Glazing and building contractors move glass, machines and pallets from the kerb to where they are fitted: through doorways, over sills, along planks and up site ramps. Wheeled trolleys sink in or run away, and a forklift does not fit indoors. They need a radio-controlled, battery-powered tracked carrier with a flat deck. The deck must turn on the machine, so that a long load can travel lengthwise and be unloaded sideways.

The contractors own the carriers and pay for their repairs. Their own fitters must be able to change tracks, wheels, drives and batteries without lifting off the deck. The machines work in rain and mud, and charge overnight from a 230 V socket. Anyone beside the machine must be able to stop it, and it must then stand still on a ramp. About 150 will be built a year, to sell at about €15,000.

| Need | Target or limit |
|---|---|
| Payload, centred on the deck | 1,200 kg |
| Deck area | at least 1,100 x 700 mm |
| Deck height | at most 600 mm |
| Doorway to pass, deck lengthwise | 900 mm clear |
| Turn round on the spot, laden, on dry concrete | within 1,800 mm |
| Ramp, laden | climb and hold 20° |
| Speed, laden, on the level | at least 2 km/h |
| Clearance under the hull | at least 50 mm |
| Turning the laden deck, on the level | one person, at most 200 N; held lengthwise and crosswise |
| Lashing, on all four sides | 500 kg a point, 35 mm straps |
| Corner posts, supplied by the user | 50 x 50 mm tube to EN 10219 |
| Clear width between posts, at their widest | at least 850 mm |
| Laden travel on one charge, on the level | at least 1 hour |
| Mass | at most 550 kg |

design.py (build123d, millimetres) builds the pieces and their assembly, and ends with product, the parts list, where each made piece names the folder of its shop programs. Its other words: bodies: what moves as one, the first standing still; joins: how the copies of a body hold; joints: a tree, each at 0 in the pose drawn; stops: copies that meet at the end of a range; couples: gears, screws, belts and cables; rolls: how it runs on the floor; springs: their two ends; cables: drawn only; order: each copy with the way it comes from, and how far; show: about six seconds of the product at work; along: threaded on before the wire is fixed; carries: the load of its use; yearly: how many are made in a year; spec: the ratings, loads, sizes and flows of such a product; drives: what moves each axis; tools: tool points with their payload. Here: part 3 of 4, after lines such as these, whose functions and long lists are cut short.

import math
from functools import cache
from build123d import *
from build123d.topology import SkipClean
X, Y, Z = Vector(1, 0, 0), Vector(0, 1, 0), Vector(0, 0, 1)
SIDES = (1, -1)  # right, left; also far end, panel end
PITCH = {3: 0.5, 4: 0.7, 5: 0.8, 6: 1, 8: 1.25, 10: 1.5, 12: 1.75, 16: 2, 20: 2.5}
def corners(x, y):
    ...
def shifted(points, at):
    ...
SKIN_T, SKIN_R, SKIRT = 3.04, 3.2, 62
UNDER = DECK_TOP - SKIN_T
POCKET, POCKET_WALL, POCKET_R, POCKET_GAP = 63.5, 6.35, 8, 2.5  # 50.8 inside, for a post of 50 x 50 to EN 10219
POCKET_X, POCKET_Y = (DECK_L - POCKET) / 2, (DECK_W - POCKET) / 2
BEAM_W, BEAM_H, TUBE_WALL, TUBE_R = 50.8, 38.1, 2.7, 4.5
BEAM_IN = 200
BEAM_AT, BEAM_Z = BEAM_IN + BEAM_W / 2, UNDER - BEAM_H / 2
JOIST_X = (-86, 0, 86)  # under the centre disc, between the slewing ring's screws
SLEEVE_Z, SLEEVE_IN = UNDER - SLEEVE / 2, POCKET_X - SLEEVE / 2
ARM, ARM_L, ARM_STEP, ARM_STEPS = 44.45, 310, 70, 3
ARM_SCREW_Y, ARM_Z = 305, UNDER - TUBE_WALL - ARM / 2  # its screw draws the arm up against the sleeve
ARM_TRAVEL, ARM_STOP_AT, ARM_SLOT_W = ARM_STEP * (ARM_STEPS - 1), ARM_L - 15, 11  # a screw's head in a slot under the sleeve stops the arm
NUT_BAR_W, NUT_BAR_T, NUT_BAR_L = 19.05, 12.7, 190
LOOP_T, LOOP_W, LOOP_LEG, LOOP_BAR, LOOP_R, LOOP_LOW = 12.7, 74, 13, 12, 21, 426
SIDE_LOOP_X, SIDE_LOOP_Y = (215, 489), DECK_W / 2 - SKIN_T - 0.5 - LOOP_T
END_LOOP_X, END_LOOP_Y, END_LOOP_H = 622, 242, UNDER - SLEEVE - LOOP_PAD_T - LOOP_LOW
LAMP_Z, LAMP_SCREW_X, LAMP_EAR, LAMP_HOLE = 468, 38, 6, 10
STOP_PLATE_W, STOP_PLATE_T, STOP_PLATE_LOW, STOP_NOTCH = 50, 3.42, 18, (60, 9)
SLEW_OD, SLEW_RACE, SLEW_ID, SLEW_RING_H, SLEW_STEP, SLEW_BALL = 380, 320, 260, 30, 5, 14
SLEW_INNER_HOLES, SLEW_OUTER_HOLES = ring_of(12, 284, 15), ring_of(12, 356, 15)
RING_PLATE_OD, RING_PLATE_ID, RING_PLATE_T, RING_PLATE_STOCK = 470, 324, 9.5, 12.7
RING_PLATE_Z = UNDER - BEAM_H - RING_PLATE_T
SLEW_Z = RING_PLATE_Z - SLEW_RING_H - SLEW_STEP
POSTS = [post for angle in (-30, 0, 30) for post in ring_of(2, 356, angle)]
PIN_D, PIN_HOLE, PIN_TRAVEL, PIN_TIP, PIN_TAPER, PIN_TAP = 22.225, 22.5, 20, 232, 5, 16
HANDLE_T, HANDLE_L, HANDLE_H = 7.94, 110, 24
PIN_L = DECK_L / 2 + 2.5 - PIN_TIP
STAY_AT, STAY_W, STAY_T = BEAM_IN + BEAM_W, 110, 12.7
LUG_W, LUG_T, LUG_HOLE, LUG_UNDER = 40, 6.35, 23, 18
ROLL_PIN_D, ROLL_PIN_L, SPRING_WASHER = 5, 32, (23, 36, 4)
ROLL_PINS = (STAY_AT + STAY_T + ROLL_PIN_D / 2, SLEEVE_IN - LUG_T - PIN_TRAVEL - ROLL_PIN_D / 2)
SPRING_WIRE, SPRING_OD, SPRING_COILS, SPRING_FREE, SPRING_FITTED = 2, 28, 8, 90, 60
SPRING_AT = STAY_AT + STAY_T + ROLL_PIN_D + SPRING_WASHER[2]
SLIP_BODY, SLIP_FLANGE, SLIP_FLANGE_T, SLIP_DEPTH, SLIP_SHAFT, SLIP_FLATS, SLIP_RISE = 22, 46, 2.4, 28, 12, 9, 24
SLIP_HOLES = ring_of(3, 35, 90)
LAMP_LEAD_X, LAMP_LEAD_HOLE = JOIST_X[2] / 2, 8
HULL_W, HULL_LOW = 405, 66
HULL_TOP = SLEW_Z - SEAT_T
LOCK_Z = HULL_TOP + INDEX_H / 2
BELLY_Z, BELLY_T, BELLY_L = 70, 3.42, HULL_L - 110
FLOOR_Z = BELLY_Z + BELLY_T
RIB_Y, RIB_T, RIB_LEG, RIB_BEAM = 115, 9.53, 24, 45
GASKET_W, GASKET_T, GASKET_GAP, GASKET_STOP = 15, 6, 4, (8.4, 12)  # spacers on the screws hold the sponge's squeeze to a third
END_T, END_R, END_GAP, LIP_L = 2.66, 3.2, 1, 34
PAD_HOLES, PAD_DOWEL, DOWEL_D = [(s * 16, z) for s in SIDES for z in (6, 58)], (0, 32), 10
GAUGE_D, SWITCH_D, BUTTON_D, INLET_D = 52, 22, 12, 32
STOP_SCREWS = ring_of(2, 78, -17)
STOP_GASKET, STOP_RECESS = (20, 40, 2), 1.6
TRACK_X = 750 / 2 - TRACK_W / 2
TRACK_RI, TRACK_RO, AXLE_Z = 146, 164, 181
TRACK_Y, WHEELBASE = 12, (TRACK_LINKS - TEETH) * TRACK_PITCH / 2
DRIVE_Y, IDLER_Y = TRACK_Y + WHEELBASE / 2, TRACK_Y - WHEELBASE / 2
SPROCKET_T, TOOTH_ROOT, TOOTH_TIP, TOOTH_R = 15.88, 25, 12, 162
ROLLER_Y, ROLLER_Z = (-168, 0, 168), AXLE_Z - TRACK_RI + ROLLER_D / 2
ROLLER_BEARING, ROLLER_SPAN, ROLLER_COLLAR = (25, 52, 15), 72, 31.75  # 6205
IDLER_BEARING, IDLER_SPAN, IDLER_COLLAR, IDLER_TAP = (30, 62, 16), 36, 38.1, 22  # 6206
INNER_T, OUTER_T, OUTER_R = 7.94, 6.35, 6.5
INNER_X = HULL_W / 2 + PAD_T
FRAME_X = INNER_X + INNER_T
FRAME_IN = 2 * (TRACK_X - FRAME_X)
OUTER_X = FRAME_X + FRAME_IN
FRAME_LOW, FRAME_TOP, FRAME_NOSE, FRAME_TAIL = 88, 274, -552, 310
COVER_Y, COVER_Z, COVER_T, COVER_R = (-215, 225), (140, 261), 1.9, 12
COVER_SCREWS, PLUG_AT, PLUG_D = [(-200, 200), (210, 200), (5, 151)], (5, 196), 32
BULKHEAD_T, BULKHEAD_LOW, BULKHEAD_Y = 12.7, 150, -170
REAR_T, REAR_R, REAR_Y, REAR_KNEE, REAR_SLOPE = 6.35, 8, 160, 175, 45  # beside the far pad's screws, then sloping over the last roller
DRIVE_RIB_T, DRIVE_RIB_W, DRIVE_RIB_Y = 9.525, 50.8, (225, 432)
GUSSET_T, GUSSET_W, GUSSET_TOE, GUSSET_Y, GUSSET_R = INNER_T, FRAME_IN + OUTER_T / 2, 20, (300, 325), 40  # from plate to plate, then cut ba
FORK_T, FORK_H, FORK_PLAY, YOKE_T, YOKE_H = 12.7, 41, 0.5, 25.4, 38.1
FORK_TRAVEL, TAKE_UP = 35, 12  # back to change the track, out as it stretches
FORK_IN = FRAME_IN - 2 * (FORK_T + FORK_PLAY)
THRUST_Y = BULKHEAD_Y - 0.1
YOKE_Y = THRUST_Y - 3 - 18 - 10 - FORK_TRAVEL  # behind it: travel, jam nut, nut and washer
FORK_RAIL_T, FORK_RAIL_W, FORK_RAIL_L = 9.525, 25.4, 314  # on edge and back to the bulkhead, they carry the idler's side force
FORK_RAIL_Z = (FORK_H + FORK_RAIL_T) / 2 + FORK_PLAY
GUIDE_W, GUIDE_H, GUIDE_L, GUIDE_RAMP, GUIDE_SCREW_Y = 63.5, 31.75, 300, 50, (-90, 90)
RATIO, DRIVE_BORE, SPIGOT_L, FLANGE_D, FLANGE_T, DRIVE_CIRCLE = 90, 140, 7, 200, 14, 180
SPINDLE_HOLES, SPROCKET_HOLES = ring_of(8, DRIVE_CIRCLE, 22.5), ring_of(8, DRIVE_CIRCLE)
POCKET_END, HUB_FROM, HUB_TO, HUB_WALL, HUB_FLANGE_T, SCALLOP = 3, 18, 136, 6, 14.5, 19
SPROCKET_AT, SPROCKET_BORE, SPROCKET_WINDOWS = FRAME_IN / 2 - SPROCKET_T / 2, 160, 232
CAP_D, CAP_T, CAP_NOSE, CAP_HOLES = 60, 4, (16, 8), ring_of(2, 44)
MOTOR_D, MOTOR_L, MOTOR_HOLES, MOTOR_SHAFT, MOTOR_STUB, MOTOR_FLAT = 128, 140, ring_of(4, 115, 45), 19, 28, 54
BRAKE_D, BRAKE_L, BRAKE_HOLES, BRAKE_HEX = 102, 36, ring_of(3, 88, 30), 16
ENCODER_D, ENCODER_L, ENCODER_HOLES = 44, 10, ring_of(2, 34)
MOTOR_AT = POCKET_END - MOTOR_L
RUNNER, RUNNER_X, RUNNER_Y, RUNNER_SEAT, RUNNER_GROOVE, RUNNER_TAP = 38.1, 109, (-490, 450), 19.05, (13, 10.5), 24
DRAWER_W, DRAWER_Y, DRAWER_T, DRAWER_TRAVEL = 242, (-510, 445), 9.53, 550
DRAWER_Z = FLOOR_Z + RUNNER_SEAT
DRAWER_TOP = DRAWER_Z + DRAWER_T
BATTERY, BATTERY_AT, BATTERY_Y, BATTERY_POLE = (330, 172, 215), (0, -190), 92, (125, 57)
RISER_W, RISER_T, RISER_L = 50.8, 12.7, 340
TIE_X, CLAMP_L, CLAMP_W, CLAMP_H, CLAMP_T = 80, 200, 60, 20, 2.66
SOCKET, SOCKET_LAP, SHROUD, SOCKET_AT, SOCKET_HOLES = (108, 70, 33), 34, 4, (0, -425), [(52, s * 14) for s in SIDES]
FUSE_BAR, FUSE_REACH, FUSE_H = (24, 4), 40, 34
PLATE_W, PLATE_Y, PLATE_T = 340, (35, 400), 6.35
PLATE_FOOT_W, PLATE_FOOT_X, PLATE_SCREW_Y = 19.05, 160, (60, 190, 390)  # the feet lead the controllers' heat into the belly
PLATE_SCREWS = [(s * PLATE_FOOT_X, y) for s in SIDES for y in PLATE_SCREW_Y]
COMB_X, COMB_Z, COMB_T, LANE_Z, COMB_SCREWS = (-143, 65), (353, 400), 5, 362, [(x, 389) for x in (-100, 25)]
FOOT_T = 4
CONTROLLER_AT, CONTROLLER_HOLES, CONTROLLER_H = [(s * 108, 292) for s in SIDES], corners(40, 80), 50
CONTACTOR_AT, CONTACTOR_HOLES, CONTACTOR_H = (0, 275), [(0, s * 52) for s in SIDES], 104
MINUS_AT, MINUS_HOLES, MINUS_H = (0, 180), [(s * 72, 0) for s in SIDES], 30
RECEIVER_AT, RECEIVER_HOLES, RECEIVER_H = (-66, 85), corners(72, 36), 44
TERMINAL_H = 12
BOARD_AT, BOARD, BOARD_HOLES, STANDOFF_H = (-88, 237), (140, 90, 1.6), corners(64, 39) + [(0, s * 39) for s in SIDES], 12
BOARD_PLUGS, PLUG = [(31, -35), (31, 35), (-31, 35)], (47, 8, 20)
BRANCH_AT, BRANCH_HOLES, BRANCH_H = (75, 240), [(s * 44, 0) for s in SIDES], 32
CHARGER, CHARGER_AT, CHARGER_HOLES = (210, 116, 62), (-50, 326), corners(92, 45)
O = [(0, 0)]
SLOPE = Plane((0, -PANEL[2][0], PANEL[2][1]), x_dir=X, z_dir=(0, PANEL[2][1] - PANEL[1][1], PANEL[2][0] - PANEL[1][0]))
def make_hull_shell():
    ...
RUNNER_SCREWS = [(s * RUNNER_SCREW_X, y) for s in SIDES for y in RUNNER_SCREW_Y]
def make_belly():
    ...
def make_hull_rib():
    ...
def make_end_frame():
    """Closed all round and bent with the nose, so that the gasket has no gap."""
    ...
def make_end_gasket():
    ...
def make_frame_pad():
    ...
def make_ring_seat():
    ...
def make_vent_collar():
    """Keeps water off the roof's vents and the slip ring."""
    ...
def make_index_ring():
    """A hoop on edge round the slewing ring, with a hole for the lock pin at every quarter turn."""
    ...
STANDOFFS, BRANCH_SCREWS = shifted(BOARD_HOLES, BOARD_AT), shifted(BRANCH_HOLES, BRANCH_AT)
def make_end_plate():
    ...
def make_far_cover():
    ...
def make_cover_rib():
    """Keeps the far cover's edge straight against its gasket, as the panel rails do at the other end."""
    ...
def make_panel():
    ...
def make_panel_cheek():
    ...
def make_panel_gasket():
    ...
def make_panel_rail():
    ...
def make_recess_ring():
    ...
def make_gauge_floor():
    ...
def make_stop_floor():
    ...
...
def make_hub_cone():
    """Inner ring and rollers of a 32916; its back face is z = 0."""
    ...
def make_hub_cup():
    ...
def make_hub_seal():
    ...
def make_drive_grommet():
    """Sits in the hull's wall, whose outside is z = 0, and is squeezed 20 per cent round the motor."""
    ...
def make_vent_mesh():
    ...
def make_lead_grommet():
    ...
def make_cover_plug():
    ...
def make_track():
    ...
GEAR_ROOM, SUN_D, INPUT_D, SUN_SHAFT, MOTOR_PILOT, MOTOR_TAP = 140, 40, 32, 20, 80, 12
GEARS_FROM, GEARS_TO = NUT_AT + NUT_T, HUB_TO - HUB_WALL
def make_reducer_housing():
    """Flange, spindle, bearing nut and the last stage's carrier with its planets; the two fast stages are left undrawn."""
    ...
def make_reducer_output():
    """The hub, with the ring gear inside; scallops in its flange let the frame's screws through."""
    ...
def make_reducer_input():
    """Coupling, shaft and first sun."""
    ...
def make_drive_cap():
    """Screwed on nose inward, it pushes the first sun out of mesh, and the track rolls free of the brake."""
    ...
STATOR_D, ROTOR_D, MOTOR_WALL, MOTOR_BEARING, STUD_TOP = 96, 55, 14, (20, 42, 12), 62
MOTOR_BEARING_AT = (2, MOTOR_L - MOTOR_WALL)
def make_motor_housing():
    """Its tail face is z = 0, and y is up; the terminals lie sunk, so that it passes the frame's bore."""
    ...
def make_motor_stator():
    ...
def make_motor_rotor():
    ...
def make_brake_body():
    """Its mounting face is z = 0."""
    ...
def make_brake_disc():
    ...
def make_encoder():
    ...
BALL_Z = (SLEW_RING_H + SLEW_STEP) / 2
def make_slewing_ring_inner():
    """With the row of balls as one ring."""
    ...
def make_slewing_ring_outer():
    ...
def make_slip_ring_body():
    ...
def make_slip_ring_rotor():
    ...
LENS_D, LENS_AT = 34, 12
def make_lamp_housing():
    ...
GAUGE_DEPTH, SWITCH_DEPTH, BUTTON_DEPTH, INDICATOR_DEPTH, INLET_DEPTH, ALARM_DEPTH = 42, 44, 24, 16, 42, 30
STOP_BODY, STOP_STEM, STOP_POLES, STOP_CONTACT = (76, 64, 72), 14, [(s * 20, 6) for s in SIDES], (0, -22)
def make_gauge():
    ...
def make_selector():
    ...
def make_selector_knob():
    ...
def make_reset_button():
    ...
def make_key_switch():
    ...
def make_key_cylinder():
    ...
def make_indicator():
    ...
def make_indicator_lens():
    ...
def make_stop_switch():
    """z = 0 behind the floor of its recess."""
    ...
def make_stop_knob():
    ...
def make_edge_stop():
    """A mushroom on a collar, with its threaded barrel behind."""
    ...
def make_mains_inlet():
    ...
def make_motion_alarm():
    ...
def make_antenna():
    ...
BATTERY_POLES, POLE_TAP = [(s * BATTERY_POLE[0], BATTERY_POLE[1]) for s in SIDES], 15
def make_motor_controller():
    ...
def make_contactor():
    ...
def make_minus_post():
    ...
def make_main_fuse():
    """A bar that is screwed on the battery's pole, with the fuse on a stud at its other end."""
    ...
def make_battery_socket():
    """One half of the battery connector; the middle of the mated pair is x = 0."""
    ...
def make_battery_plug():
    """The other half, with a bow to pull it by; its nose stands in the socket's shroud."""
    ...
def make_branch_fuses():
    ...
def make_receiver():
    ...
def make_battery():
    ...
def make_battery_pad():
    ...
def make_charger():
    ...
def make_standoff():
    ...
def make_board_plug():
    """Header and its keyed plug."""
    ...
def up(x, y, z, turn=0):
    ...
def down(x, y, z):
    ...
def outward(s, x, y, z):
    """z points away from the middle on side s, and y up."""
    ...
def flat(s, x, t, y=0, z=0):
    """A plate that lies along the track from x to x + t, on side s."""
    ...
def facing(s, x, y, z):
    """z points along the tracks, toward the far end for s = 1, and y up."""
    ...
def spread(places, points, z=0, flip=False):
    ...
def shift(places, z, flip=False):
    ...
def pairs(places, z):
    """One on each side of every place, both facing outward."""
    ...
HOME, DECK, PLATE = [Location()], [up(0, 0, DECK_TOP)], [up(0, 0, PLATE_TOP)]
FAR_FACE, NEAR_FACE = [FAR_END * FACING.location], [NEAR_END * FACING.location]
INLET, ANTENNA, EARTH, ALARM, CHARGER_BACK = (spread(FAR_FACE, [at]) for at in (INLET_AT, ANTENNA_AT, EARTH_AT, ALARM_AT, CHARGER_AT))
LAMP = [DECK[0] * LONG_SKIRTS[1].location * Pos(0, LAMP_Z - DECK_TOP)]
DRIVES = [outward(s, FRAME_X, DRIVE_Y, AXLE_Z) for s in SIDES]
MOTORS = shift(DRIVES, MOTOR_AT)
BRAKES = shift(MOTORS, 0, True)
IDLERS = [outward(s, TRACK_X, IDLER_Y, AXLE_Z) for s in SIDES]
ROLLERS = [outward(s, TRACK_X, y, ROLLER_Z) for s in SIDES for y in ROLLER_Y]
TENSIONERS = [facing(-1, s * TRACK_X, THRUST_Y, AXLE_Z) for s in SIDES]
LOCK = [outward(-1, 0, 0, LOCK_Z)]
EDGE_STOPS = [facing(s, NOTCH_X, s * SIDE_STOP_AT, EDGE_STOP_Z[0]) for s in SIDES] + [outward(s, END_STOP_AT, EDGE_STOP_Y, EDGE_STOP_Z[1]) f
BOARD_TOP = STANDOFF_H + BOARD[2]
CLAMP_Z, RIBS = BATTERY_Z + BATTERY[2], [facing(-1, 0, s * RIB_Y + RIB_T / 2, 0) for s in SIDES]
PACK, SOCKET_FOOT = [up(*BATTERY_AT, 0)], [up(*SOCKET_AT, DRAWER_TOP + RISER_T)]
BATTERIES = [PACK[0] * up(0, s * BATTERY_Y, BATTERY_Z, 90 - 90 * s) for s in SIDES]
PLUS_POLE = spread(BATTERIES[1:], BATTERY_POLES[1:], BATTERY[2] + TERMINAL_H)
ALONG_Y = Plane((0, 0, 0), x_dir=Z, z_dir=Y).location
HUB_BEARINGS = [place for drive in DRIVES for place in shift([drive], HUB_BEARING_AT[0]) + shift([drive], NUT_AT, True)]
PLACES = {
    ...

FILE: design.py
    "Charger screw": spread(CHARGER_BACK, CHARGER_HOLES),
    "Inner plate": [flat(s, INNER_X, INNER_T) for s in SIDES],
    "Right side plate": [outward(1, OUTER_X, 0, 0)],
    "Left side plate": [outward(1, -OUTER_X, 0, 0)],
    "Bulkhead": [facing(1, s * TRACK_X, BULKHEAD_Y, 0) for s in SIDES],
    "Rear bulkhead": [facing(1, s * TRACK_X, REAR_Y, 0) for s in SIDES],
    "Drive rib": [up(s * (FRAME_X + DRIVE_RIB_W / 2), sum(DRIVE_RIB_Y) / 2, FRAME_TOP) for s in SIDES],
    "Drive gusset": [Plane((s * FRAME_X, 0, FRAME_LOW - GUSSET_T / 2), x_dir=X * s, z_dir=Z * s).location for s in SIDES],
    "Fork rail": [outward(s, x, BULKHEAD_Y - FORK_RAIL_L / 2, AXLE_Z + e * FORK_RAIL_Z) for s in SIDES for x in (FRAME_X, OUTER_X - FORK_RAIL_W) for e in SIDES],
    "Pad washer": [outward(s, FRAME_X, y, z) for s in SIDES for y, z in PAD_SCREWS],
    "Pad screw": [outward(s, FRAME_X + WASHERS[12][2], y, z) for s in SIDES for y, z in PAD_SCREWS],
    "Side cover": [flat(s, OUTER_X + OUTER_T, COVER_T) for s in SIDES],
    "Cover screw": [outward(s, OUTER_X + OUTER_T + COVER_T, y, z) for s in SIDES for y, z in COVER_SCREWS],
    "Cover plug": [outward(s, OUTER_X + OUTER_T + COVER_T, *PLUG_AT) for s in SIDES],
    "Track guide": [up(s * TRACK_X, 0, FRAME_TOP) for s in SIDES],
    "Guide screw": [up(s * TRACK_X, y, FRAME_TOP + GUIDE_H) for s in SIDES for y in GUIDE_SCREW_Y],
    "Guide nut": [down(s * TRACK_X, y, FRAME_TOP - OUTER_T) for s in SIDES for y in GUIDE_SCREW_Y],
    "Fork arm": [Plane((s * TRACK_X + e * FORK_IN / 2, IDLER_Y, AXLE_Z), x_dir=Y, z_dir=X * e).location for s in SIDES for e in SIDES],
    "Fork yoke": [facing(-1, s * TRACK_X, YOKE_Y, AXLE_Z) for s in SIDES],
    "Tension bolt": [facing(1, s * TRACK_X, BULKHEAD_Y + BULKHEAD_T, AXLE_Z) for s in SIDES],
    "Thrust washer": TENSIONERS,
    "Thrust nut": shift(TENSIONERS, WASHERS[20][2]),
    "Jam nut": shift(TENSIONERS, WASHERS[20][2] + NUT_HEIGHTS["ISO4032"][20]),
    "Idler": IDLERS,
    "Idler axle": IDLERS,
    "Idler bearing inner": pairs(IDLERS, IDLER_SPAN / 2),
    "Idler bearing outer": pairs(IDLERS, IDLER_SPAN / 2),
    "Idler circlip": pairs(IDLERS, IDLER_SPAN / 2 + IDLER_BEARING[2]),
    "Idler screw": pairs(IDLERS, FORK_IN / 2 + FORK_T),
    "Roller": ROLLERS,
    "Roller axle": ROLLERS,
    "Roller bearing inner": pairs(ROLLERS, ROLLER_SPAN / 2),
    "Roller bearing outer": pairs(ROLLERS, ROLLER_SPAN / 2),
    "Roller circlip": pairs(ROLLERS, ROLLER_SPAN / 2 + ROLLER_BEARING[2]),
    "Roller washer": shift(ROLLERS, FRAME_IN / 2 + OUTER_T),
    "Roller nut": shift(ROLLERS, FRAME_IN / 2 + OUTER_T + WASHERS[16][2]),
    "Track": [up(s * TRACK_X, TRACK_Y, AXLE_Z) for s in SIDES],
    "Spindle screw": spread(DRIVES, SPINDLE_HOLES, FLANGE_T),
    "Spindle nut": spread(DRIVES, SPINDLE_HOLES, -INNER_T, True),
    "Hub bearing cone": HUB_BEARINGS,
    "Hub bearing cup": HUB_BEARINGS,
    "Hub seal": shift(DRIVES, HUB_FROM),
    "Drive cap": shift(DRIVES, HUB_TO),
    "Cap screw": spread(DRIVES, CAP_HOLES, HUB_TO + CAP_T),
    "Sprocket": shift(DRIVES, SPROCKET_AT),
    "Sprocket screw": spread(DRIVES, SPROCKET_HOLES, SPROCKET_AT + SPROCKET_T),
    "Reducer housing": DRIVES,
    "Reducer output": DRIVES,
    "Reducer input": DRIVES,
    "Drive grommet": shift(DRIVES, HULL_W / 2 - FRAME_X),
    "Motor housing": MOTORS,
    "Motor stator": shift(MOTORS, MOTOR_L / 2),
    "Motor rotor": MOTORS,
    "Motor bearing": [motor * Pos(0, 0, z) for motor in MOTORS for z in MOTOR_BEARING_AT],
    "Motor screw": spread(MOTORS, MOTOR_HOLES, 0, True),
    "Brake body": BRAKES,
    "Brake disc": BRAKES,
    "Brake screw": spread(BRAKES, BRAKE_HOLES, BRAKE_L),
    "Encoder": shift(BRAKES, BRAKE_L),
    "Encoder screw": spread(BRAKES, ENCODER_HOLES, BRAKE_L + ENCODER_L),
    "Drawer runner": [up(s * RUNNER_X, RUNNER_MID, FLOOR_Z, 90 - 90 * s) for s in SIDES],
    "Runner screw": [down(x, y, BELLY_Z) for x, y in RUNNER_SCREWS],
    "Battery drawer": [up(0, 0, DRAWER_Z)],
    "Drawer block": spread(HOME, DRAWER_BLOCKS, FLOOR_Z),
    "Drawer screw": spread(HOME, DRAWER_TAPS[10], DRAWER_TOP),
    "Pan riser": spread(PACK, TIES, DRAWER_TOP),
    "Battery pan": shift(PACK, DRAWER_TOP + RISER_T),
    "Clamp rod": spread(PACK, TIES, DRAWER_Z + 1 + CLAMP_ROD_L),
    "Battery": BATTERIES,
    "Battery pad": shift(BATTERIES, 6),
    "Battery clamp": shift(PACK, CLAMP_Z),
    "Clamp nut": spread(PACK, TIES, CLAMP_Z + CLAMP_T),
    "Main fuse": PLUS_POLE,
    "Pole screw": shift(PLUS_POLE, FUSE_BAR[1]),
    "Socket riser": shift(SOCKET_FOOT, -RISER_T),
    "Battery socket": SOCKET_FOOT,
    "Battery plug": SOCKET_FOOT,
    "Socket screw": spread(SOCKET_FOOT, SOCKET_HOLES, SOCKET[2]),
    "Cable comb": shift(RIBS, RIB_T),
    "Comb screw": spread(RIBS, COMB_SCREWS, RIB_T + COMB_T),
    "Plate foot": [up(s * PLATE_FOOT_X, 0, FLOOR_Z) for s in SIDES],
    "Equipment plate": shift(PLATE, -PLATE_T),
    "Plate screw": [down(x, y, BELLY_Z) for x, y in PLATE_SCREWS],
    "Motor controller": spread(PLATE, CONTROLLER_AT),
    "Contactor": spread(PLATE, [CONTACTOR_AT]),
    "Minus post": spread(PLATE, [MINUS_AT]),
    "Receiver": spread(PLATE, [RECEIVER_AT]),
    "Device screw": spread(PLATE, DEVICE_SCREWS, FOOT_T),
    "Branch fuses": spread(NEAR_FACE, [BRANCH_AT]),
    "Branch screw": spread(NEAR_FACE, BRANCH_SCREWS, FOOT_T),
    "Branch nut": spread(NEAR_FACE, BRANCH_SCREWS, -END_T, True),
    "Standoff": spread(NEAR_FACE, STANDOFFS),
    "Interlock board": spread(NEAR_FACE, [BOARD_AT], STANDOFF_H),
    "Board plug": spread(NEAR_FACE, shifted(BOARD_PLUGS, BOARD_AT), BOARD_TOP),
    "Board screw": spread(NEAR_FACE, STANDOFFS, BOARD_TOP),
    "Slewing ring inner": [up(0, 0, SLEW_Z)],
    "Slewing ring outer": [up(0, 0, SLEW_Z)],
    "Inner ring screw": spread(HOME, SLEW_INNER_HOLES, SLEW_Z + SLEW_RING_H),
    "Outer ring screw": spread(HOME, SLEW_OUTER_HOLES, RING_PLATE_Z + RING_PLATE_T),
    "Slip ring body": [up(0, 0, HULL_TOP)],
    "Slip ring rotor": [up(0, 0, HULL_TOP)],
    "Slip ring screw": spread(HOME, SLIP_HOLES, HULL_TOP + SLIP_FLANGE_T),
    "Slip ring crank": HOME,
    "Deck skin": DECK,
    "Centre disc": DECK,
    "Disc post": spread(HOME, POSTS, RING_PLATE_Z + RING_PLATE_T),
    "Disc screw": spread(DECK, POSTS),
    "Ring plate": [up(0, 0, RING_PLATE_Z)],
    "Long beam": [Plane((0, s * BEAM_AT, BEAM_Z), x_dir=Y, z_dir=X).location for s in SIDES],
    "Cross beam": [facing(1, x, 0, BEAM_Z) for x in (BEAM_AT, -BEAM_AT, *JOIST_X)],
    "Outrigger": [facing(e, s * x, e * (BEAM_IN + BEAM_W), BEAM_Z) for e in SIDES for s in SIDES for x in SIDE_LOOP_X],
    "Arm sleeve": [facing(1, s * POCKET_X, 0, SLEEVE_Z) for s in SIDES],
    "Pocket arm": [facing(-e, s * POCKET_X, e * (POCKET_Y - POCKET / 2), ARM_Z) for s in SIDES for e in SIDES],
    "Arm nut bar": [up(s * POCKET_X, e * (POCKET_Y - POCKET / 2), UNDER - 2 * TUBE_WALL - NUT_BAR_T, 90 + 90 * e) for s in SIDES for e in SIDES],
    "Corner pocket": spread(DECK, corners(POCKET_X, POCKET_Y), -POCKET),
    "Pocket floor": spread(DECK, corners(POCKET_X, POCKET_Y), -POCKET),
    "Arm screw": spread(DECK, ARM_SCREWS),
    "Arm stop screw": [down(x, y, ARM_Z - ARM / 2) for x, y in corners(POCKET_X, POCKET_Y - POCKET / 2 - ARM_STOP_AT)],
    "Side loop": [facing(e, s * x, e * SIDE_LOOP_Y, LOOP_LOW) for e in SIDES for s in SIDES for x in SIDE_LOOP_X],
    "End loop": [outward(s, END_LOOP_X - LOOP_T / 2, e * END_LOOP_Y, LOOP_LOW) for s in SIDES for e in SIDES],
    "Loop pad": spread(HOME, corners(POCKET_X, END_LOOP_Y), LOOP_LOW + END_LOOP_H),
    "Side stop plate": EDGE_STOPS[:2],
    "End stop plate": EDGE_STOPS[2:],
    "Edge stop": EDGE_STOPS,
    "Edge stop nut": shift(EDGE_STOPS, -STOP_PLATE_T, True),
    "Lock lug": shift(LOCK, SPRING_AT + SPRING_FITTED) + shift(LOCK, SLEEVE_IN - LUG_T),
    "Lock stay": shift(LOCK, STAY_AT),
    "Lock pin": shift(LOCK, PIN_TIP),
    "Roll pin": [up(-x, 0, LOCK_Z) * ALONG_Y for x in ROLL_PINS],
    "Spring washer": shift(LOCK, SPRING_AT - SPRING_WASHER[2]),
    "Lock spring": shift(LOCK, SPRING_AT),
    "Lock handle": shift(LOCK, PIN_TIP + PIN_L),
    "Handle screw": shift(LOCK, PIN_TIP + PIN_L + HANDLE_T),
    "Lead grommet": pairs([facing(1, LAMP_LEAD_X, -s * BEAM_AT, BEAM_Z) for s in SIDES], BEAM_W / 2),
    "Lamp housing": LAMP,
    "Lamp lens": shift(LAMP, LENS_AT),
    "Lamp screw": spread(LAMP, [(s * LAMP_SCREW_X, 0) for s in SIDES], LAMP_EAR),
    "Lamp nut": spread(LAMP, [(s * LAMP_SCREW_X, 0) for s in SIDES], -SKIN_T, True),
}


def laid(name, piece):
    return [place * piece for place in PLACES[name]]


def screws(name):
    return laid(name, make_screw(*SCREWS[name]))


def nuts(name):
    make, sizes = next((make, sizes) for make, sizes in ((make_nut, NUTS), (make_ring_nut, RING_NUTS), (make_weld_nut, WELD_NUTS)) if name in sizes)
    return laid(name, make(*sizes[name]))


if __name__ == "__main__":
    assembly = Compound(children=[
        *laid("Hull shell", make_hull_shell()),  # Hull shell

        *laid("Belly", make_belly()),  # Belly
        *laid("Hull rib", make_hull_rib()),  # Hull rib
        *laid("End frame", make_end_frame()),  # End frame
        *laid("End gasket", make_end_gasket()),  # End gasket
        *laid("Gasket stop", make_washer(*GASKET_STOP, GASKET_GAP)),  # Gasket stop
        *screws("Bond screw"),  # Bond screw
        *laid("Frame pad", make_frame_pad()),  # Frame pad
        *laid("Dowel", make_pin(DOWEL_D, 20)),  # Dowel
        *laid("Ring seat", make_ring_seat()),  # Ring seat
        *laid("Vent collar", make_vent_collar()),  # Vent collar
        *laid("Index ring", make_index_ring()),  # Index ring
        *laid("End plate", make_end_plate()),  # End plate
        *laid("Far cover", make_far_cover()),  # Far cover
        *laid("Cover rib", make_cover_rib()),  # Cover rib
        *laid("Vent mesh", make_vent_mesh()),  # Vent mesh
        *screws("End screw"),  # End screw
        *screws("Lip screw"),  # Lip screw
        *nuts("Lip nut"),  # Lip nut
        *laid("Panel", make_panel()),  # Panel
        *laid("Panel cheek", make_panel_cheek()),  # Panel cheek
        *laid("Panel gasket", make_panel_gasket()),  # Panel gasket
        *laid("Panel rail", make_panel_rail()),  # Panel rail
        *screws("Panel screw"),  # Panel screw
        *laid("Recess ring", make_recess_ring()),  # Recess ring
        *laid("Gauge floor", make_gauge_floor()),  # Gauge floor
        *laid("Stop floor", make_stop_floor()),  # Stop floor
        *laid("Gauge", make_gauge()),  # Gauge
        *laid("Gauge glass", make_pin(42, 2)),  # Gauge glass
        *nuts("Gauge nut"),  # Gauge nut
        *laid("Stop switch", make_stop_switch()),  # Stop switch
        *laid("Stop gasket", make_washer(*STOP_GASKET)),  # Stop gasket
        *laid("Stop knob", make_stop_knob()),  # Stop knob
        *screws("Stop screw"),  # Stop screw
        *laid("Selector", make_selector()),  # Selector
        *laid("Selector knob", make_selector_knob()),  # Selector knob
        *laid("Key switch", make_key_switch()),  # Key switch
        *laid("Key cylinder", make_key_cylinder()),  # Key cylinder
        *nuts("Switch nut"),  # Switch nut
        *laid("Reset button", make_reset_button()),  # Reset button
        *laid("Reset cap", make_pin(11, 3)),  # Reset cap
        *nuts("Button nut"),  # Button nut
        *laid("Indicator", make_indicator()),  # Indicator
        *laid("Indicator lens", make_indicator_lens()),  # Indicator lens
        *screws("Indicator screw"),  # Indicator screw
        *nuts("Indicator nut"),  # Indicator nut
        *laid("Mains inlet", make_mains_inlet()),  # Mains inlet
        *nuts("Inlet nut"),  # Inlet nut
        *laid("Antenna", make_antenna()),  # Antenna
        *laid("Motion alarm", make_motion_alarm()),  # Motion alarm
        *screws("Earth screw"),  # Earth screw
        *nuts("Earth nut"),  # Earth nut
        *laid("Charger", make_charger()),  # Charger
        *screws("Charger screw"),  # Charger screw
        *laid("Inner plate", make_inner_plate()),  # Inner plate
        *laid("Right side plate", make_right_side_plate()),  # Right side plate
        *laid("Left side plate", make_left_side_plate()),  # Left side plate
        *laid("Bulkhead", make_bulkhead()),  # Bulkhead
        *laid("Rear bulkhead", make_rear_bulkhead()),  # Rear bulkhead
        *laid("Drive rib", make_drive_rib()),  # Drive rib
        *laid("Drive gusset", make_drive_gusset()),  # Drive gusset
        *laid("Fork rail", make_fork_rail()),  # Fork rail
        *laid("Pad washer", make_washer(*WASHERS[12])),  # Pad washer
        *screws("Pad screw"),  # Pad screw
        *laid("Side cover", make_side_cover()),  # Side cover
        *screws("Cover screw"),  # Cover screw
        *laid("Cover plug", make_cover_plug()),  # Cover plug
        *laid("Track guide", make_track_guide()),  # Track guide
        *screws("Guide screw"),  # Guide screw
        *nuts("Guide nut"),  # Guide nut
        *laid("Fork arm", make_fork_arm()),  # Fork arm
        *laid("Fork yoke", make_fork_yoke()),  # Fork yoke
        *screws("Tension bolt"),  # Tension bolt
        *laid("Thrust washer", make_washer(*WASHERS[20])),  # Thrust washer
        *nuts("Thrust nut"),  # Thrust nut
        *nuts("Jam nut"),  # Jam nut
        *laid("Idler", make_idler()),  # Idler
        *laid("Idler axle", make_idler_axle()),  # Idler axle
        *laid("Idler bearing inner", make_bearing_inner(IDLER_BEARING)),  # Idler bearing inner
        *laid("Idler bearing outer", make_bearing_outer(IDLER_BEARING)),  # Idler bearing outer
        *laid("Idler circlip", make_circlip(IDLER_BEARING[1])),  # Idler circlip
        *screws("Idler screw"),  # Idler screw
        *laid("Roller", make_roller()),  # Roller
        *laid("Roller axle", make_roller_axle()),  # Roller axle
        *laid("Roller bearing inner", make_bearing_inner(ROLLER_BEARING)),  # Roller bearing inner
        *laid("Roller bearing outer", make_bearing_outer(ROLLER_BEARING)),  # Roller bearing outer
        *laid("Roller circlip", make_circlip(ROLLER_BEARING[1])),  # Roller circlip
        *laid("Roller washer", make_washer(*WASHERS[16])),  # Roller washer
        *nuts("Roller nut"),  # Roller nut
        *laid("Track", make_track()),  # Track
        *screws("Spindle screw"),  # Spindle screw
        *nuts("Spindle nut"),  # Spindle nut
        *laid("Hub bearing cone", make_hub_cone()),  # Hub bearing cone
        *laid("Hub bearing cup", make_hub_cup()),  # Hub bearing cup
        *laid("Hub seal", make_hub_seal()),  # Hub seal
        *laid("Drive cap", make_drive_cap()),  # Drive cap
        *screws("Cap screw"),  # Cap screw
        *laid("Sprocket", make_sprocket()),  # Sprocket
        *screws("Sprocket screw"),  # Sprocket screw
        *laid("Reducer housing", make_reducer_housing()),  # Reducer housing
        *laid("Reducer output", make_reducer_output()),  # Reducer output
        *laid("Reducer input", make_reducer_input()),  # Reducer input
        *laid("Drive grommet", make_drive_grommet()),  # Drive grommet
        *laid("Motor housing", make_motor_housing()),  # Motor housing
        *laid("Motor stator", make_motor_stator()),  # Motor stator
        *laid("Motor rotor", make_motor_rotor()),  # Motor rotor
        *laid("Motor bearing", make_washer(MOTOR_BEARING[0] + 0.05, *MOTOR_BEARING[1:])),  # Motor bearing
        *screws("Motor screw"),  # Motor screw
        *laid("Brake body", make_brake_body()),  # Brake body
        *laid("Brake disc", make_brake_disc()),  # Brake disc
        *screws("Brake screw"),  # Brake screw
        *laid("Encoder", make_encoder()),  # Encoder
        *screws("Encoder screw"),  # Encoder screw
        *laid("Drawer runner", make_drawer_runner()),  # Drawer runner
        *screws("Runner screw"),  # Runner screw
        *laid("Battery drawer", make_battery_drawer()),  # Battery drawer
        *laid("Drawer block", make_drawer_block()),  # Drawer block
        *screws("Drawer screw"),  # Drawer screw
        *laid("Pan riser", make_pan_riser()),  # Pan riser
        *laid("Battery pan", make_battery_pan()),  # Battery pan
        *laid("Clamp rod", make_pin(6, CLAMP_ROD_L, -CLAMP_ROD_L)),  # Clamp rod
        *laid("Battery", make_battery()),  # Battery
        *laid("Battery pad", make_battery_pad()),  # Battery pad
        *laid("Battery clamp", make_battery_clamp()),  # Battery clamp
        *nuts("Clamp nut"),  # Clamp nut
        *laid("Main fuse", make_main_fuse()),  # Main fuse
        *screws("Pole screw"),  # Pole screw
        *laid("Socket riser", make_socket_riser()),  # Socket riser
        *laid("Battery socket", make_battery_socket()),  # Battery socket
        *laid("Battery plug", make_battery_plug()),  # Battery plug
        *screws("Socket screw"),  # Socket screw
        *laid("Cable comb", make_cable_comb()),  # Cable comb
        *screws("Comb screw"),  # Comb screw
        *laid("Plate foot", make_plate_foot()),  # Plate foot
        *laid("Equipment plate", make_equipment_plate()),  # Equipment plate
        *screws("Plate screw"),  # Plate screw
        *laid("Motor controller", make_motor_controller()),  # Motor controller
        *laid("Contactor", make_contactor()),  # Contactor
        *laid("Minus post", make_minus_post()),  # Minus post
        *laid("Receiver", make_receiver()),  # Receiver
        *screws("Device screw"),  # Device screw
        *laid("Branch fuses", make_branch_fuses()),  # Branch fuses
        *screws("Branch screw"),  # Branch screw
        *nuts("Branch nut"),  # Branch nut
        *laid("Standoff", make_standoff()),  # Standoff
        *laid("Interlock board", make_interlock_board()),  # Interlock board
        *laid("Board plug", make_board_plug()),  # Board plug
        *screws("Board screw"),  # Board screw
        *laid("Slewing ring inner", make_slewing_ring_inner()),  # Slewing ring inner
        *laid("Slewing ring outer", make_slewing_ring_outer()),  # Slewing ring outer
        *screws("Inner ring screw"),  # Inner ring screw
        *screws("Outer ring screw"),  # Outer ring screw
        *laid("Slip ring body", make_slip_ring_body()),  # Slip ring body
        *laid("Slip ring rotor", make_slip_ring_rotor()),  # Slip ring rotor
        *screws("Slip ring screw"),  # Slip ring screw
        *laid("Slip ring crank", make_slip_ring_crank()),  # Slip ring crank
        *laid("Deck skin", make_deck_skin()),  # Deck skin
        *laid("Centre disc", make_centre_disc()),  # Centre disc
        *laid("Disc post", make_disc_post()),  # Disc post
        *screws("Disc screw"),  # Disc screw
        *laid("Ring plate", make_ring_plate()),  # Ring plate
        *laid("Long beam", make_long_beam()),  # Long beam
        *laid("Cross beam", make_cross_beam()),  # Cross beam
        *laid("Outrigger", make_outrigger()),  # Outrigger
        *laid("Arm sleeve", make_arm_sleeve()),  # Arm sleeve
        *laid("Pocket arm", make_pocket_arm()),  # Pocket arm
        *laid("Arm nut bar", make_arm_nut_bar()),  # Arm nut bar
        *laid("Corner pocket", make_corner_pocket()),  # Corner pocket
        *laid("Pocket floor", make_pocket_floor()),  # Pocket floor
        *screws("Arm screw"),  # Arm screw
        *screws("Arm stop screw"),  # Arm stop screw
        *laid("Side loop", make_side_loop()),  # Side loop
        *laid("End loop", make_end_loop()),  # End loop
        *laid("Loop pad", make_loop_pad()),  # Loop pad
        *laid("Side stop plate", make_side_stop_plate()),  # Side stop plate
        *laid("End stop plate", make_end_stop_plate()),  # End stop plate
        *laid("Edge stop", make_edge_stop()),  # Edge stop
        *nuts("Edge stop nut"),  # Edge stop nut
        *laid("Lock lug", make_lock_lug()),  # Lock lug
        *laid("Lock stay", make_lock_stay()),  # Lock stay
        *laid("Lock pin", make_lock_pin()),  # Lock pin
        *laid("Roll pin", make_pin(ROLL_PIN_D, ROLL_PIN_L, -ROLL_PIN_L / 2)),  # Roll pin
        *laid("Spring washer", make_washer(*SPRING_WASHER)),  # Spring washer
        *laid("Lock spring", make_lock_spring()),  # Lock spring
        *laid("Lock handle", make_lock_handle()),  # Lock handle
        *screws("Handle screw"),  # Handle screw
        *laid("Lead grommet", make_lead_grommet()),  # Lead grommet
        *laid("Lamp housing", make_lamp_housing()),  # Lamp housing
        *laid("Lamp lens", make_pin(LENS_D, 4)),  # Lamp lens
        *screws("Lamp screw"),  # Lamp screw
        *nuts("Lamp nut"),  # Lamp nut
    ])


# ---------------------------------------------------------------- the product

RED, GREY, DECK_GREY, BLACK, ZINC = "#d81e1e paint", "#3f4a5a paint", "#6d7a8e paint", "#16181d paint", "zinc steel"
S235, S355, C45, DC01, IRON = "mild steel S235", "structural steel S355", "steel C45", "steel DC01", "ductile iron"
ALUMINIUM, HDPE = ("aluminium 6061-T6", "aluminium"), ("HDPE", "black plastic")
MADE = {
    "Hull shell": (S355, RED), "Belly": (S235, RED), "Hull rib": (S355, RED), "End frame": (S235, RED), "Frame pad": (S355, RED), "Ring seat": (S355, RED),
    "Vent collar": (S235, RED), "Index ring": (S355, RED), "Drawer block": (S235, RED), "End plate": (S235, GREY), "Far cover": (S235, GREY), "Cover rib": (S235, GREY),
    "Panel": (DC01, GREY), "Panel cheek": (DC01, GREY), "Panel rail": (S235, GREY), "Recess ring": (S235, GREY), "Gauge floor": (DC01, GREY), "Stop floor": (DC01, GREY),
    "Inner plate": (S355, BLACK), "Right side plate": (S235, BLACK), "Left side plate": (S235, BLACK), "Bulkhead": (S355, BLACK), "Fork rail": (S355, BLACK),
    "Rear bulkhead": (S235, BLACK), "Drive rib": (S355, BLACK), "Cable comb": ("acetal (POM)", "black plastic"),
    "Side cover": (DC01, BLACK), "Track guide": HDPE, "Fork arm": (S355, ZINC), "Fork yoke": (S355, ZINC),
    "Idler": (IRON, BLACK), "Idler axle": (C45, ZINC), "Roller": (C45, BLACK), "Roller axle": (C45, ZINC), "Sprocket": ("wear steel 450 HB", BLACK),
    "Drawer runner": HDPE, "Battery drawer": ALUMINIUM, "Pan riser": HDPE, "Battery pan": (DC01, BLACK), "Battery clamp": (S235, BLACK),
    "Equipment plate": ALUMINIUM, "Plate foot": ALUMINIUM, "Interlock board": ("FR4", "green"),
    "Deck skin": (S235, DECK_GREY), "Centre disc": (S235, DECK_GREY), "Disc post": (S235, DECK_GREY), "Ring plate": (S355, DECK_GREY), "Long beam": (S355, DECK_GREY),
    "Cross beam": (S355, DECK_GREY), "Outrigger": (S355, DECK_GREY), "Arm sleeve": (S355, DECK_GREY), "Side loop": (S355, DECK_GREY), "End loop": (S355, DECK_GREY),
    "Loop pad": (S355, DECK_GREY), "Pocket arm": (S355, GREY), "Corner pocket": (S355, GREY), "Pocket floor": (S235, GREY), "Arm nut bar": (S235, GREY),
    "Side stop plate": (S235, DECK_GREY), "End stop plate": (S235, DECK_GREY),
    "Slip ring crank": (S235, DECK_GREY), "Lock stay": (S355, DECK_GREY), "Lock lug": (S235, DECK_GREY), "Lock handle": (S355, GREY), "Lock pin": (C45, ZINC),
    "Lock spring": ("stainless steel 304", "stainless steel"), "Drive gusset": (S355, BLACK), "Socket riser": HDPE,
}


def thread(d, points, z0, z1, male=False, pitch=None):
    return [{"male": male, "d": d, "pitch": pitch or PITCH[d], "from": [x, y, z0], "to": [x, y, z1]} for x, y in points]


def unit(bought, finish, material, grams=None, threads=None, **more):
    return {"bought": bought, "finish": finish, "material": material, **({"grams": grams} if grams else {}), **({"threads": threads} if threads else {}), **more}


TAPPED = {"Fork yoke": {"threads": thread(20, O, 0, YOKE_T)}, "Battery drawer": {"threads": thread(6, shifted(TIES, BATTERY_AT), DRAWER_T, 0)}}
MOTOR = "brushless motor 24 V 2 kW 3000 rpm, 6.4 N m rated, 13.5 N m peak, 3450 rpm at 1.3 N m, with Hall sensors and thermistor"
REDUCER = "planetary hub reducer 90:1 for tracks, three stages, oil-filled, 1500 N m, with freewheel cap"
BRAKE = "spring-applied brake 8 N m, 24 V 25 W"
CONNECTOR = "two-pole battery connector 350 A, keyed, with handle"
SLEWING_RING = "four-point ball bearing slewing ring 260 x 380 x 35, ungeared, sealed"
SLIP_RING = "capsule slip ring, 6 circuits 24 V 2 A"
LAMP_UNIT, GAUGE_UNIT, INDICATOR_UNIT = "LED lamp 12 V 3 W, IP67", "battery gauge and hour meter 52 mm, 24 V 1 W, IP65", "LED ready indicator 24 V 0.5 W, IP65"
SELECTOR_UNIT, KEY_UNIT, BUTTON_UNIT = "selector switch 22 mm, 24 V 3 A, IP65", "key switch 22 mm, 24 V 5 A, IP65", "push button switch 12 mm, 24 V 2 A, IP65"
ROLLER_BEARING_UNIT, IDLER_BEARING_UNIT = "ball bearing 6205-2RS, 25 x 52 x 15", "ball bearing 6206-2RS, 30 x 62 x 16"  # lip-sealed on both sides, greased for life
BLACK_SCREWS = ("Cover screw", "Lamp screw", "Disc screw", "Cap screw", "Sprocket screw")
PLASTIC, STEEL, ALLOY = "black plastic", "steel", "aluminium"

BOUGHT = {
    **{name: {"bought": f"{standard} M{d}x{length}", "finish": "blackened steel" if name in BLACK_SCREWS else ZINC} for name, (standard, d, length) in SCREWS.items()},
    **{name: {"bought": f"{standard} M{d}"} for name, (standard, d) in NUTS.items()},
    **{name: unit(f"panel ring nut M{d}x{pitch}", "nickel", "brass", threads=thread(d, O, 0, RING_NUT_T, pitch=pitch)) for name, (d, pitch, _) in RING_NUTS.items()},
    **{name: unit(f"hexagon weld nut DIN 929 M{d}", STEEL, "mild steel", threads=thread(d, O, -d / 8, height)) for name, (d, _, height) in WELD_NUTS.items()},
    "Roller washer": {"bought": "ISO7089 M16"},
    "Pad washer": {"bought": "ISO7089 M12"},
    "Thrust washer": {"bought": "ISO7089 M20"},
    "Spring washer": unit("washer for pins DIN 1440, 23 x 36 x 4", ZINC, STEEL),
    "Gasket stop": unit("spacer 8.4 x 12 x 4", ZINC, STEEL),
    "End gasket": unit("self-adhesive closed-cell EPDM foam sealing strip 15 x 6", "black rubber", "foam", 20),
    "Panel gasket": unit("self-adhesive closed-cell EPDM foam sealing strip 5 x 3", "black rubber", "foam", 3),
    "Battery pad": unit("self-adhesive closed-cell EPDM foam strip 15 x 4", "black rubber", "foam", 9),
    "Stop gasket": unit("flat rubber sealing washer 20 x 40 x 2", "black rubber", "rubber EPDM"),
    "Vent mesh": unit("water-repellent woven polyester vent mesh with an adhesive border, splash-proof", PLASTIC, "PET", 6),
    "Dowel": {"bought": f"ISO2338 {DOWEL_D}x20"},
    "Roll pin": unit(f"spring pin ISO 8752 {ROLL_PIN_D} x {ROLL_PIN_L}", "stainless steel", "stainless steel"),
    "Clamp rod": {"bought": f"ROD M6x{CLAMP_ROD_L}"},
    "Roller bearing inner": unit(ROLLER_BEARING_UNIT, STEEL, "bearing steel", 42),
    "Roller bearing outer": unit(ROLLER_BEARING_UNIT, STEEL, "bearing steel", 88),
    "Idler bearing inner": unit(IDLER_BEARING_UNIT, STEEL, "bearing steel", 65),
    "Idler bearing outer": unit(IDLER_BEARING_UNIT, STEEL, "bearing steel", 135),
    "Roller circlip": unit("circlip DIN 472 52 x 2", "blackened steel", "spring steel", flexible=True),
    "Idler circlip": unit("circlip DIN 472 62 x 2", "blackened steel", "spring steel", flexible=True),
    "Drive grommet": unit("pipe grommet for 125 to 130 mm", "black rubber", "rubber EPDM"),
    "Cover plug": unit("blind grommet 32 mm", "black rubber", "rubber EPDM"),
    "Lead grommet": unit("open grommet 8 mm", "black rubber", "rubber EPDM"),
    "Track": unit("rubber track 160 x 60 x 47 with steel cores and cords", "#1b1d22 rubber", "rubber NR", 19000),
    "Reducer housing": unit(REDUCER, "#30343a paint", STEEL, 8600, thread(6, MOTOR_HOLES, POCKET_END, POCKET_END + MOTOR_TAP)),
    "Reducer output": unit(REDUCER, BLACK, STEEL, 7800, thread(10, SPROCKET_HOLES, SPROCKET_AT, SPROCKET_AT - HUB_FLANGE_T) + thread(5, CAP_HOLES, HUB_TO, GEARS_TO)),
    "Reducer input": unit(REDUCER, STEEL, STEEL, 450),
    "Hub bearing cone": unit(REDUCER, STEEL, "bearing steel", 370),
    "Hub bearing cup": unit(REDUCER, STEEL, "bearing steel", 180),
    "Hub seal": unit(REDUCER, "black rubber", "rubber NBR", 90),
    "Drive cap": unit(REDUCER, BLACK, STEEL, 100),
    "Motor housing": unit(MOTOR, ALLOY, ALLOY, 2200, thread(5, BRAKE_HOLES, 0, 11)),
    "Motor stator": unit(MOTOR, "copper", "copper", 3300),
    "Motor rotor": unit(MOTOR, STEEL, STEEL, 1700),
    "Motor bearing": unit(MOTOR, STEEL, "bearing steel", 70),
    "Brake body": unit(BRAKE, "blackened steel", STEEL, 1300, thread(3, ENCODER_HOLES, BRAKE_L, BRAKE_L - 8)),
    "Brake disc": unit(BRAKE, STEEL, STEEL, 120),
    "Encoder": unit("magnetic encoder 64 pulses, 5 V", PLASTIC, "PBT", 30),
    "Slewing ring inner": unit(SLEWING_RING, STEEL, "alloy steel 42CrMo4", 6300),
    "Slewing ring outer": unit(SLEWING_RING, "blackened steel", "alloy steel 42CrMo4", 6600, thread(12, SLEW_OUTER_HOLES, SLEW_STEP + SLEW_RING_H, SLEW_STEP)),
    "Slip ring body": unit(SLIP_RING, PLASTIC, "PBT", 25),
    "Slip ring rotor": unit(SLIP_RING, PLASTIC, "PBT", 10),
    "Lamp housing": unit(LAMP_UNIT, BLACK, ALLOY, 80),
    "Lamp lens": unit(LAMP_UNIT, "white plastic", "PC", 5),
    "Gauge": unit(GAUGE_UNIT, PLASTIC, "ABS", 70, thread(GAUGE_D, O, 0, -GAUGE_DEPTH, True, 1.5)),
    "Gauge glass": unit(GAUGE_UNIT, "#c4d0e0 plastic", "PC", 5),
    "Selector": unit(SELECTOR_UNIT, "chrome", "brass", 45, thread(SWITCH_D, O, 0, -20, True, 1)),
    "Selector knob": unit(SELECTOR_UNIT, PLASTIC, "PA6", 5),
    "Key switch": unit(KEY_UNIT, PLASTIC, "PA6", 40, thread(SWITCH_D, O, 0, -20, True, 1)),
    "Key cylinder": unit(KEY_UNIT, "chrome", "brass", 25),
    "Reset button": unit(BUTTON_UNIT, "chrome", "brass", 12, thread(BUTTON_D, O, 0, -14, True, 1)),
    "Reset cap": unit(BUTTON_UNIT, PLASTIC, "PA6", 1),
    "Indicator": unit(INDICATOR_UNIT, PLASTIC, "ABS", 20),
    "Indicator lens": unit(INDICATOR_UNIT, "#e6dfd6 plastic", "PC", 5),
    "Stop switch": unit("emergency stop battery disconnect switch 48 V 400 A with auxiliary contact, sealed stem", PLASTIC, "PBT", 750, thread(5, STOP_SCREWS, 0, -12) + thread(8, O, STOP_STEM + 10, STOP_STEM, True)),
    "Stop knob": unit("red mushroom knob 48 mm, M8", "#d81e28 plastic", "PA6", 25, thread(8, O, 0, 12)),
    "Edge stop": unit("emergency stop button 22 mm with 40 mm mushroom, break contact 24 V 3 A, twist to release, IP65", "#d81e28 plastic", "PA6", 60, thread(SWITCH_D, O, 0, -20, True, 1)),
    "Mains inlet": unit("mains inlet socket 230 V 10 A with cap, IP67", PLASTIC, "PA6", 60, thread(INLET_D, O, 0, -20, True, 1.5)),
    "Antenna": unit("puck antenna 433 MHz", PLASTIC, "ASA", 45, thread(BUTTON_D, O, 0, -14, True, 1)),
    "Motion alarm": unit("panel sounder 22 mm, 12 V 0.5 W, 95 dB, IP65", PLASTIC, "ABS", 25, thread(SWITCH_D, O, 0, -20, True, 1)),
    "Charger": unit("sealed battery charger 24 V 15 A, fused, with drive interlock contact", ALLOY, ALLOY, 2100, thread(5, CHARGER_HOLES, 0, -10)),
    "Battery": unit("sealed lead-acid battery 12 V 115 Ah", "#3a3d42 plastic", "ABS", 33000, thread(8, BATTERY_POLES, BATTERY[2] + TERMINAL_H, BATTERY[2] + TERMINAL_H - POLE_TAP)),
    "Motor controller": unit("brushless motor controller 24 V 100 A, 220 A peak, CAN, with brake output", "#2a4f8f plastic", ALLOY, 1300),
    "Contactor": unit("contactor 24 V 400 A with precharge resistor, coil 12 W", PLASTIC, "PBT", 1200),
    "Minus post": unit("insulated bus bar 400 A with three studs", PLASTIC, "PBT", 280),
    "Main fuse": unit("terminal fuse 250 A on its holder", PLASTIC, "PBT", 90),
    "Battery socket": unit(CONNECTOR, "#c0281e plastic", "PC", 300),
    "Battery plug": unit(CONNECTOR, "#c0281e plastic", "PC", 340),
    "Branch fuses": unit("blade fuse block, 20 A and 7.5 A, with cover", PLASTIC, "PBT", 90),
    "Receiver": unit("radio receiver 433 MHz, 12 V 3 W, CAN, with stop and alarm relays", "#e0a818 plastic", "ABS", 420),
    "Standoff": unit("hexagon spacer M3 x 12, male and female", "nickel", "brass", threads=thread(3, O, 0, -6, True) + thread(3, O, STANDOFF_H, STANDOFF_H - 7)),
    "Board plug": unit("pluggable terminal connector 12-way 3.81 mm, keyed, 8 A", "#4f9a52 plastic", "PA6", 12),
}


def each(name, part=0, parts=1):
    """The copies of a piece, or one of so many equal shares of them."""
    count = len(PLACES[name]) // parts
    return [f"{name}-{part * count + k + 1}" for k in range(count)]


def every(*names, part=0, parts=1):
    return [copy for name in names for copy in each(name, part, parts)]


def joined(how, copies, others):
    """Joins the copies to one other, or to as many others in turn."""
    return [[copy, others[k * len(others) // len(copies)], how] for k, copy in enumerate(copies)]


def put(copies, way=Z, travel=60):
    return {"put": copies, "from": list(way), "travel": travel}


def led(copies, *moves):
    """Put in by several straight moves, given from its place outward."""
    return {"put": copies, "path": [list(move) for move in moves]}


def built(name, steps, way, travel):
    """A group that is built aside, then put in."""
    return [{"group": name, "steps": steps}, put([f"@{name}"], way, travel)]


def hinge(name, on, moves, at, axis, **more):
    return {"name": name, "type": "hinge", "on": on, "moves": moves, "at": list(at), "axis": list(axis), **more}


def wheel_steps(kind, k, count, way):
    """Axle, bearings and circlips go into a roller or an idler."""
    steps = [{"put": each(kind, k, count)}, put(each(f"{kind} axle", k, count), way, 220)]
    for end, e in enumerate(SIDES):
        steps += [put(every(f"{kind} bearing inner", f"{kind} bearing outer", part=2 * k + end, parts=2 * count), way * e, 90)]
        steps += [put(each(f"{kind} circlip", 2 * k + end, 2 * count), way * e, 70)]
    return steps


def wheel_joins(kind):
    return joined("press", each(f"{kind} bearing outer"), each(kind)) + joined("snap", each(f"{kind} circlip"), each(kind))


bodies = {"frame": []}
joints, couples, stops, drives, wheels, track_steps = [], [], [], [], [], []
joins = wheel_joins("Roller") + wheel_joins("Idler")
FORK_RANGE = [-TAKE_UP, FORK_TRAVEL]  # outward the fork is stopped only by the track

for k, (s, side) in enumerate(zip(SIDES, ("right", "left"))):
    out, plate = X * s, [f"{side.capitalize()} side plate-1"]
    own = lambda *names: every(*names, part=k, parts=2)
    one = lambda name: own(name)[0]
    drive_at, idler_at = (s * TRACK_X, DRIVE_Y, AXLE_Z), (s * TRACK_X, IDLER_Y, AXLE_Z)
    rails, rib, gusset, arms, idler_screws = (own(name) for name in ("Fork rail", "Drive rib", "Drive gusset", "Fork arm", "Idler screw"))

    bodies[f"{side} sprocket"] = own("Sprocket", "Sprocket screw", "Reducer output", "Hub bearing cup", "Hub seal", "Drive cap", "Cap screw")
    bodies[f"{side} rotor"] = own("Motor rotor", "Reducer input", "Brake disc")
    bodies[f"{side} fork"] = own("Fork arm", "Fork yoke", "Idler axle", "Idler bearing inner", "Idler screw")
    bodies[f"{side} idler"] = own("Idler", "Idler bearing outer", "Idler circlip")
    bodies[f"{side} tension bolt"] = own("Tension bolt", "Thrust washer", "Thrust nut", "Jam nut")
    joints += [
        hinge(f"{side} drive", "frame", f"{side} sprocket", drive_at, -X),
        hinge(f"{side} motor", "frame", f"{side} rotor", (s * (FRAME_X + MOTOR_AT + MOTOR_L / 2), DRIVE_Y, AXLE_Z), -X),
        hinge(f"{side} tension bolt", "frame", f"{side} tension bolt", (s * TRACK_X, THRUST_Y, AXLE_Z), -Y, range=[360 * mm / PITCH[20] for mm in FORK_RANGE]),
        {"name": f"{side} tension", "type": "slide", "on": "frame", "moves": f"{side} fork", "at": list(idler_at), "axis": list(Y), "range": FORK_RANGE},
        hinge(f"{side} idler", f"{side} fork", f"{side} idler", idler_at, -X),
    ]
    couples += [
        {"follows": f"{side} motor", "drive": f"{side} drive", "ratio": RATIO, "between": [one("Reducer input"), one("Reducer output")], "unit": True},
        {"follows": f"{side} tension", "drive": f"{side} tension bolt", "ratio": PITCH[20] / 360, "between": [one("Fork yoke"), one("Tension bolt")]},
        {"follows": f"{side} idler", "drive": f"{side} drive", "between": [one("Idler"), one("Sprocket")], "belt": one("Track")},
    ]
    stops += [{"joint": f"{side} tension", "at": FORK_TRAVEL, "between": [one("Fork yoke"), one("Jam nut")]}]
    # Laden, a side needs 100 N m on the level, 520 up 20 degrees and 880 to turn on the spot on dry concrete (friction 0.8).
    # The brake's 720 N m hold 1.7 times that slope, and stay under both the tracks' grip and the reducer's rating.
    drives += [{"joint": f"{side} drive", "by": [one("Motor stator"), one("Motor rotor")], "rated": 518, "peak": 1090, "speed": 230, "brake": True}]
    wheels += [[f"{side} drive", one("Sprocket")]]
    joins += joined("weld", plate + own("Bulkhead", "Rear bulkhead", "Drive rib", "Drive gusset", "Spindle nut") + rails[:2], own("Inner plate"))
    joins += joined("weld", own("Bulkhead", "Rear bulkhead") + rails[2:] + rib + gusset, plate) + joined("weld", gusset, own("Rear bulkhead"))
    joins += joined("weld", rails, own("Bulkhead")) + joined("weld", arms, own("Fork yoke"))
    joins += joined("snap", own("Drive grommet"), ["Hull shell-1"]) + joined("snap", own("Cover plug"), own("Side cover"))

    roller_steps = []
    for n, y in enumerate(ROLLER_Y):
        index, name = len(ROLLER_Y) * k + n, f"{side} roller {n + 1}"
        bodies[name] = every("Roller", "Roller bearing outer", "Roller circlip", part=index, parts=len(ROLLERS))
        joints += [hinge(name, "frame", name, (s * TRACK_X, y, ROLLER_Z), -X)]
        couples += [{"follows": name, "drive": f"{side} drive", "between": [bodies[name][0], one("Sprocket")], "belt": one("Track")}]
        roller_steps += built(name, wheel_steps("Roller", index, len(ROLLERS), out), -Z, 120)

    fork_steps = [{"put": own("Fork yoke")}, put(arms[:1], X), put(arms[1:], -X), *built(f"{side} idler wheel", wheel_steps("Idler", k, 2, out), -Y, 200)]
    fork_steps += [put(idler_screws[:1], out), put(idler_screws[1:], -out)]
    drive_steps = [
        {"put": own("Reducer housing", "Reducer output", "Reducer input", "Hub bearing cone", "Hub bearing cup", "Hub seal", "Drive cap")}, put(own("Cap screw"), out),
        put(own("Motor housing", "Motor stator", "Motor rotor", "Motor bearing"), -out), put(own("Motor screw"), -out, 200),
        put(own("Brake body", "Brake disc"), -out), put(own("Brake screw"), -out), put(own("Encoder"), -out), put(own("Encoder screw"), -out),
    ]
    frame_steps = [
        {"put": own("Inner plate")}, put(own("Spindle nut"), -out), put(rails[:2], out), put(own("Bulkhead", "Rear bulkhead"), out), put(gusset, -Z),
        *built(f"{side} side plate", [{"put": plate}, put(rails[2:], -out, 160)], out, 160), put(rib),
        put(own("Track guide")), put(own("Guide screw")), put(own("Guide nut"), -Z, 200),
        led(own("Tension bolt"), Y * 135, -Z * 140), *(put(own(name), -Y, 420) for name in ("Thrust washer", "Thrust nut", "Jam nut")),
        *built(f"{side} fork", fork_steps, -Y, 340), *roller_steps,
        put(own("Roller washer"), out), put(own("Roller nut"), out),
    ]
    # The drive goes in and out as one, from outside; encoder, brake and motor also come off inward, through the far end.
    track_steps += [
        *built(f"{side} track frame", frame_steps, out, 60), put(own("Pad washer"), out, 180), put(own("Pad screw"), out, 190),
        *built(f"{side} final drive", drive_steps, out, 380), put(own("Spindle screw"), out, 180), put(own("Sprocket"), out, 120), put(own("Sprocket screw"), out, 100),
        put(own("Side cover"), out), put(own("Cover screw"), out), put(own("Cover plug"), out),
        {"put": own("Track"), "in_place": "wound"},  # endless: it is levered over the wheels with the idler drawn back
    ]

DECK_WELDED = ("Long beam", "Outrigger", "Arm sleeve", "Lock lug")
bodies["deck"] = every(
    "Deck skin", *DECK_WELDED, "Cross beam", "Side loop", "End loop", "Loop pad", "Ring plate", "Disc post", "Centre disc", "Disc screw", "Lock stay", "Lock spring",
    "Slip ring crank", "Slip ring rotor", "Pocket arm", "Corner pocket", "Pocket floor", "Arm screw", "Arm stop screw", "Arm nut bar",
    "Lamp housing", "Lamp lens", "Lamp screw", "Lamp nut", "Lead grommet", "Slewing ring outer", "Outer ring screw",
    "Side stop plate", "End stop plate", "Edge stop", "Edge stop nut",
)
bodies["lock pin"] = every("Lock pin", "Roll pin", "Spring washer", "Lock handle", "Handle screw")
joints += [
    # The deck is turned by hand, and locks at every quarter turn.
    hinge("slew", "frame", "deck", (0, 0, SLEW_Z + BALL_Z), Z, after={"slew lock": PIN_TRAVEL}, holds_by=["Lock pin-1", "Index ring-1"]),
    {"name": "slew lock", "type": "slide", "on": "deck", "moves": "lock pin", "at": [-STAY_AT - STAY_T, 0, LOCK_Z], "axis": list(-X), "range": [0, PIN_TRAVEL]},
]
stops += [{"joint": "slew lock", "at": 0, "between": ["Roll pin-1", "Lock stay-1"]}, {"joint": "slew lock", "at": PIN_TRAVEL, "between": ["Roll pin-2", "Lock lug-2"]}]

# MAG fillet welds throughout: tight all round on belly, end frames and panel, stitched on the deck skin. The track frames are welded round dummy axles.
joins += joined("weld", every("Hull rib", "End frame", "Belly", "Frame pad", "Ring seat", "Vent collar", "Index ring"), ["Hull shell-1"])
joins += joined("weld", every("End frame", "Lip nut", "Drawer block"), ["Belly-1"]) + joined("press", each("Dowel"), each("Frame pad"))
joins += joined("weld", each("Panel rail"), ["End plate-1"]) + joined("weld", each("Cover rib"), ["Far cover-1"])
joins += joined("weld", every("Panel cheek", "Recess ring"), ["Panel-1"]) + joined("weld", ["Stop floor-1", "Gauge floor-1"], each("Recess ring"))
joins += joined("weld", every(*DECK_WELDED) + each("Cross beam")[:2], ["Deck skin-1"]) + joined("weld", every("Long beam", "Cross beam", "Disc post"), ["Ring plate-1"])
joins += [[beam, other, "weld"] for beam in each("Long beam") for other in every("Cross beam", "Arm sleeve")] + joined("weld", each("Outrigger"), each("Long beam"))
joins += joined("weld", each("Side loop"), each("Outrigger")) + joined("weld", each("End loop"), each("Loop pad")) + joined("weld", each("Loop pad"), each("Arm sleeve"))
joins += joined("weld", ["Lock stay-1", "Slip ring crank-1", "Lock lug-2"], ["Cross beam-2", "Cross beam-4", "Arm sleeve-2"])
joins += joined("weld", each("Side stop plate"), ["Deck skin-1"]) + joined("weld", each("End stop plate"), each("Arm sleeve"))
joins += joined("weld", each("Arm nut bar"), each("Pocket arm")) + joined("weld", every("Pocket arm", "Pocket floor"), each("Corner pocket") * 2)
joins += joined("press", each("Roll pin"), ["Lock pin-1"]) + joined("solder", each("Board plug"), ["Interlock board-1"]) + joined("snap", each("Lead grommet"), ["Long beam-2", "Long beam-1"])
joins += joined("glue", every("End gasket", "Panel gasket", "Vent mesh"), [*each("End frame"), "End plate-1", "Far cover-1"])
joins += joined("glue", each("Battery pad"), each("Battery"))
joins += joined("glue", ["Gauge glass-1", "Indicator lens-1"], ["Gauge-1", "Indicator-1"])  # bonded in as sold

OUT = SLOPE.z_dir
hull_steps = [
    {"put": ["Hull shell-1"]}, put(each("Hull rib"), -Z, 360), put(["End frame-1"], Y, 80), put(["End frame-2"], -Y, 80),
    *built("belly", [{"put": ["Belly-1"]}, put(every("Lip nut", "Drawer block"))], -Z, 60),
    put(each("Frame pad", 0, 2), X), put(each("Frame pad", 1, 2), -X), put(every("Vent collar", "Ring seat", "Index ring")),
    led(["Bond screw-1"], -Y * 30, X * 80, Y * 150), put(["Drive grommet-1"], X, 30), put(["Drive grommet-2"], -X, 30), put(each("Dowel", 0, 2), X), put(each("Dowel", 1, 2), -X),
]
equipment_steps = [{"put": ["Equipment plate-1"]}, put(every("Motor controller", "Contactor", "Minus post", "Receiver")), put(each("Device screw"), Z, 140)]
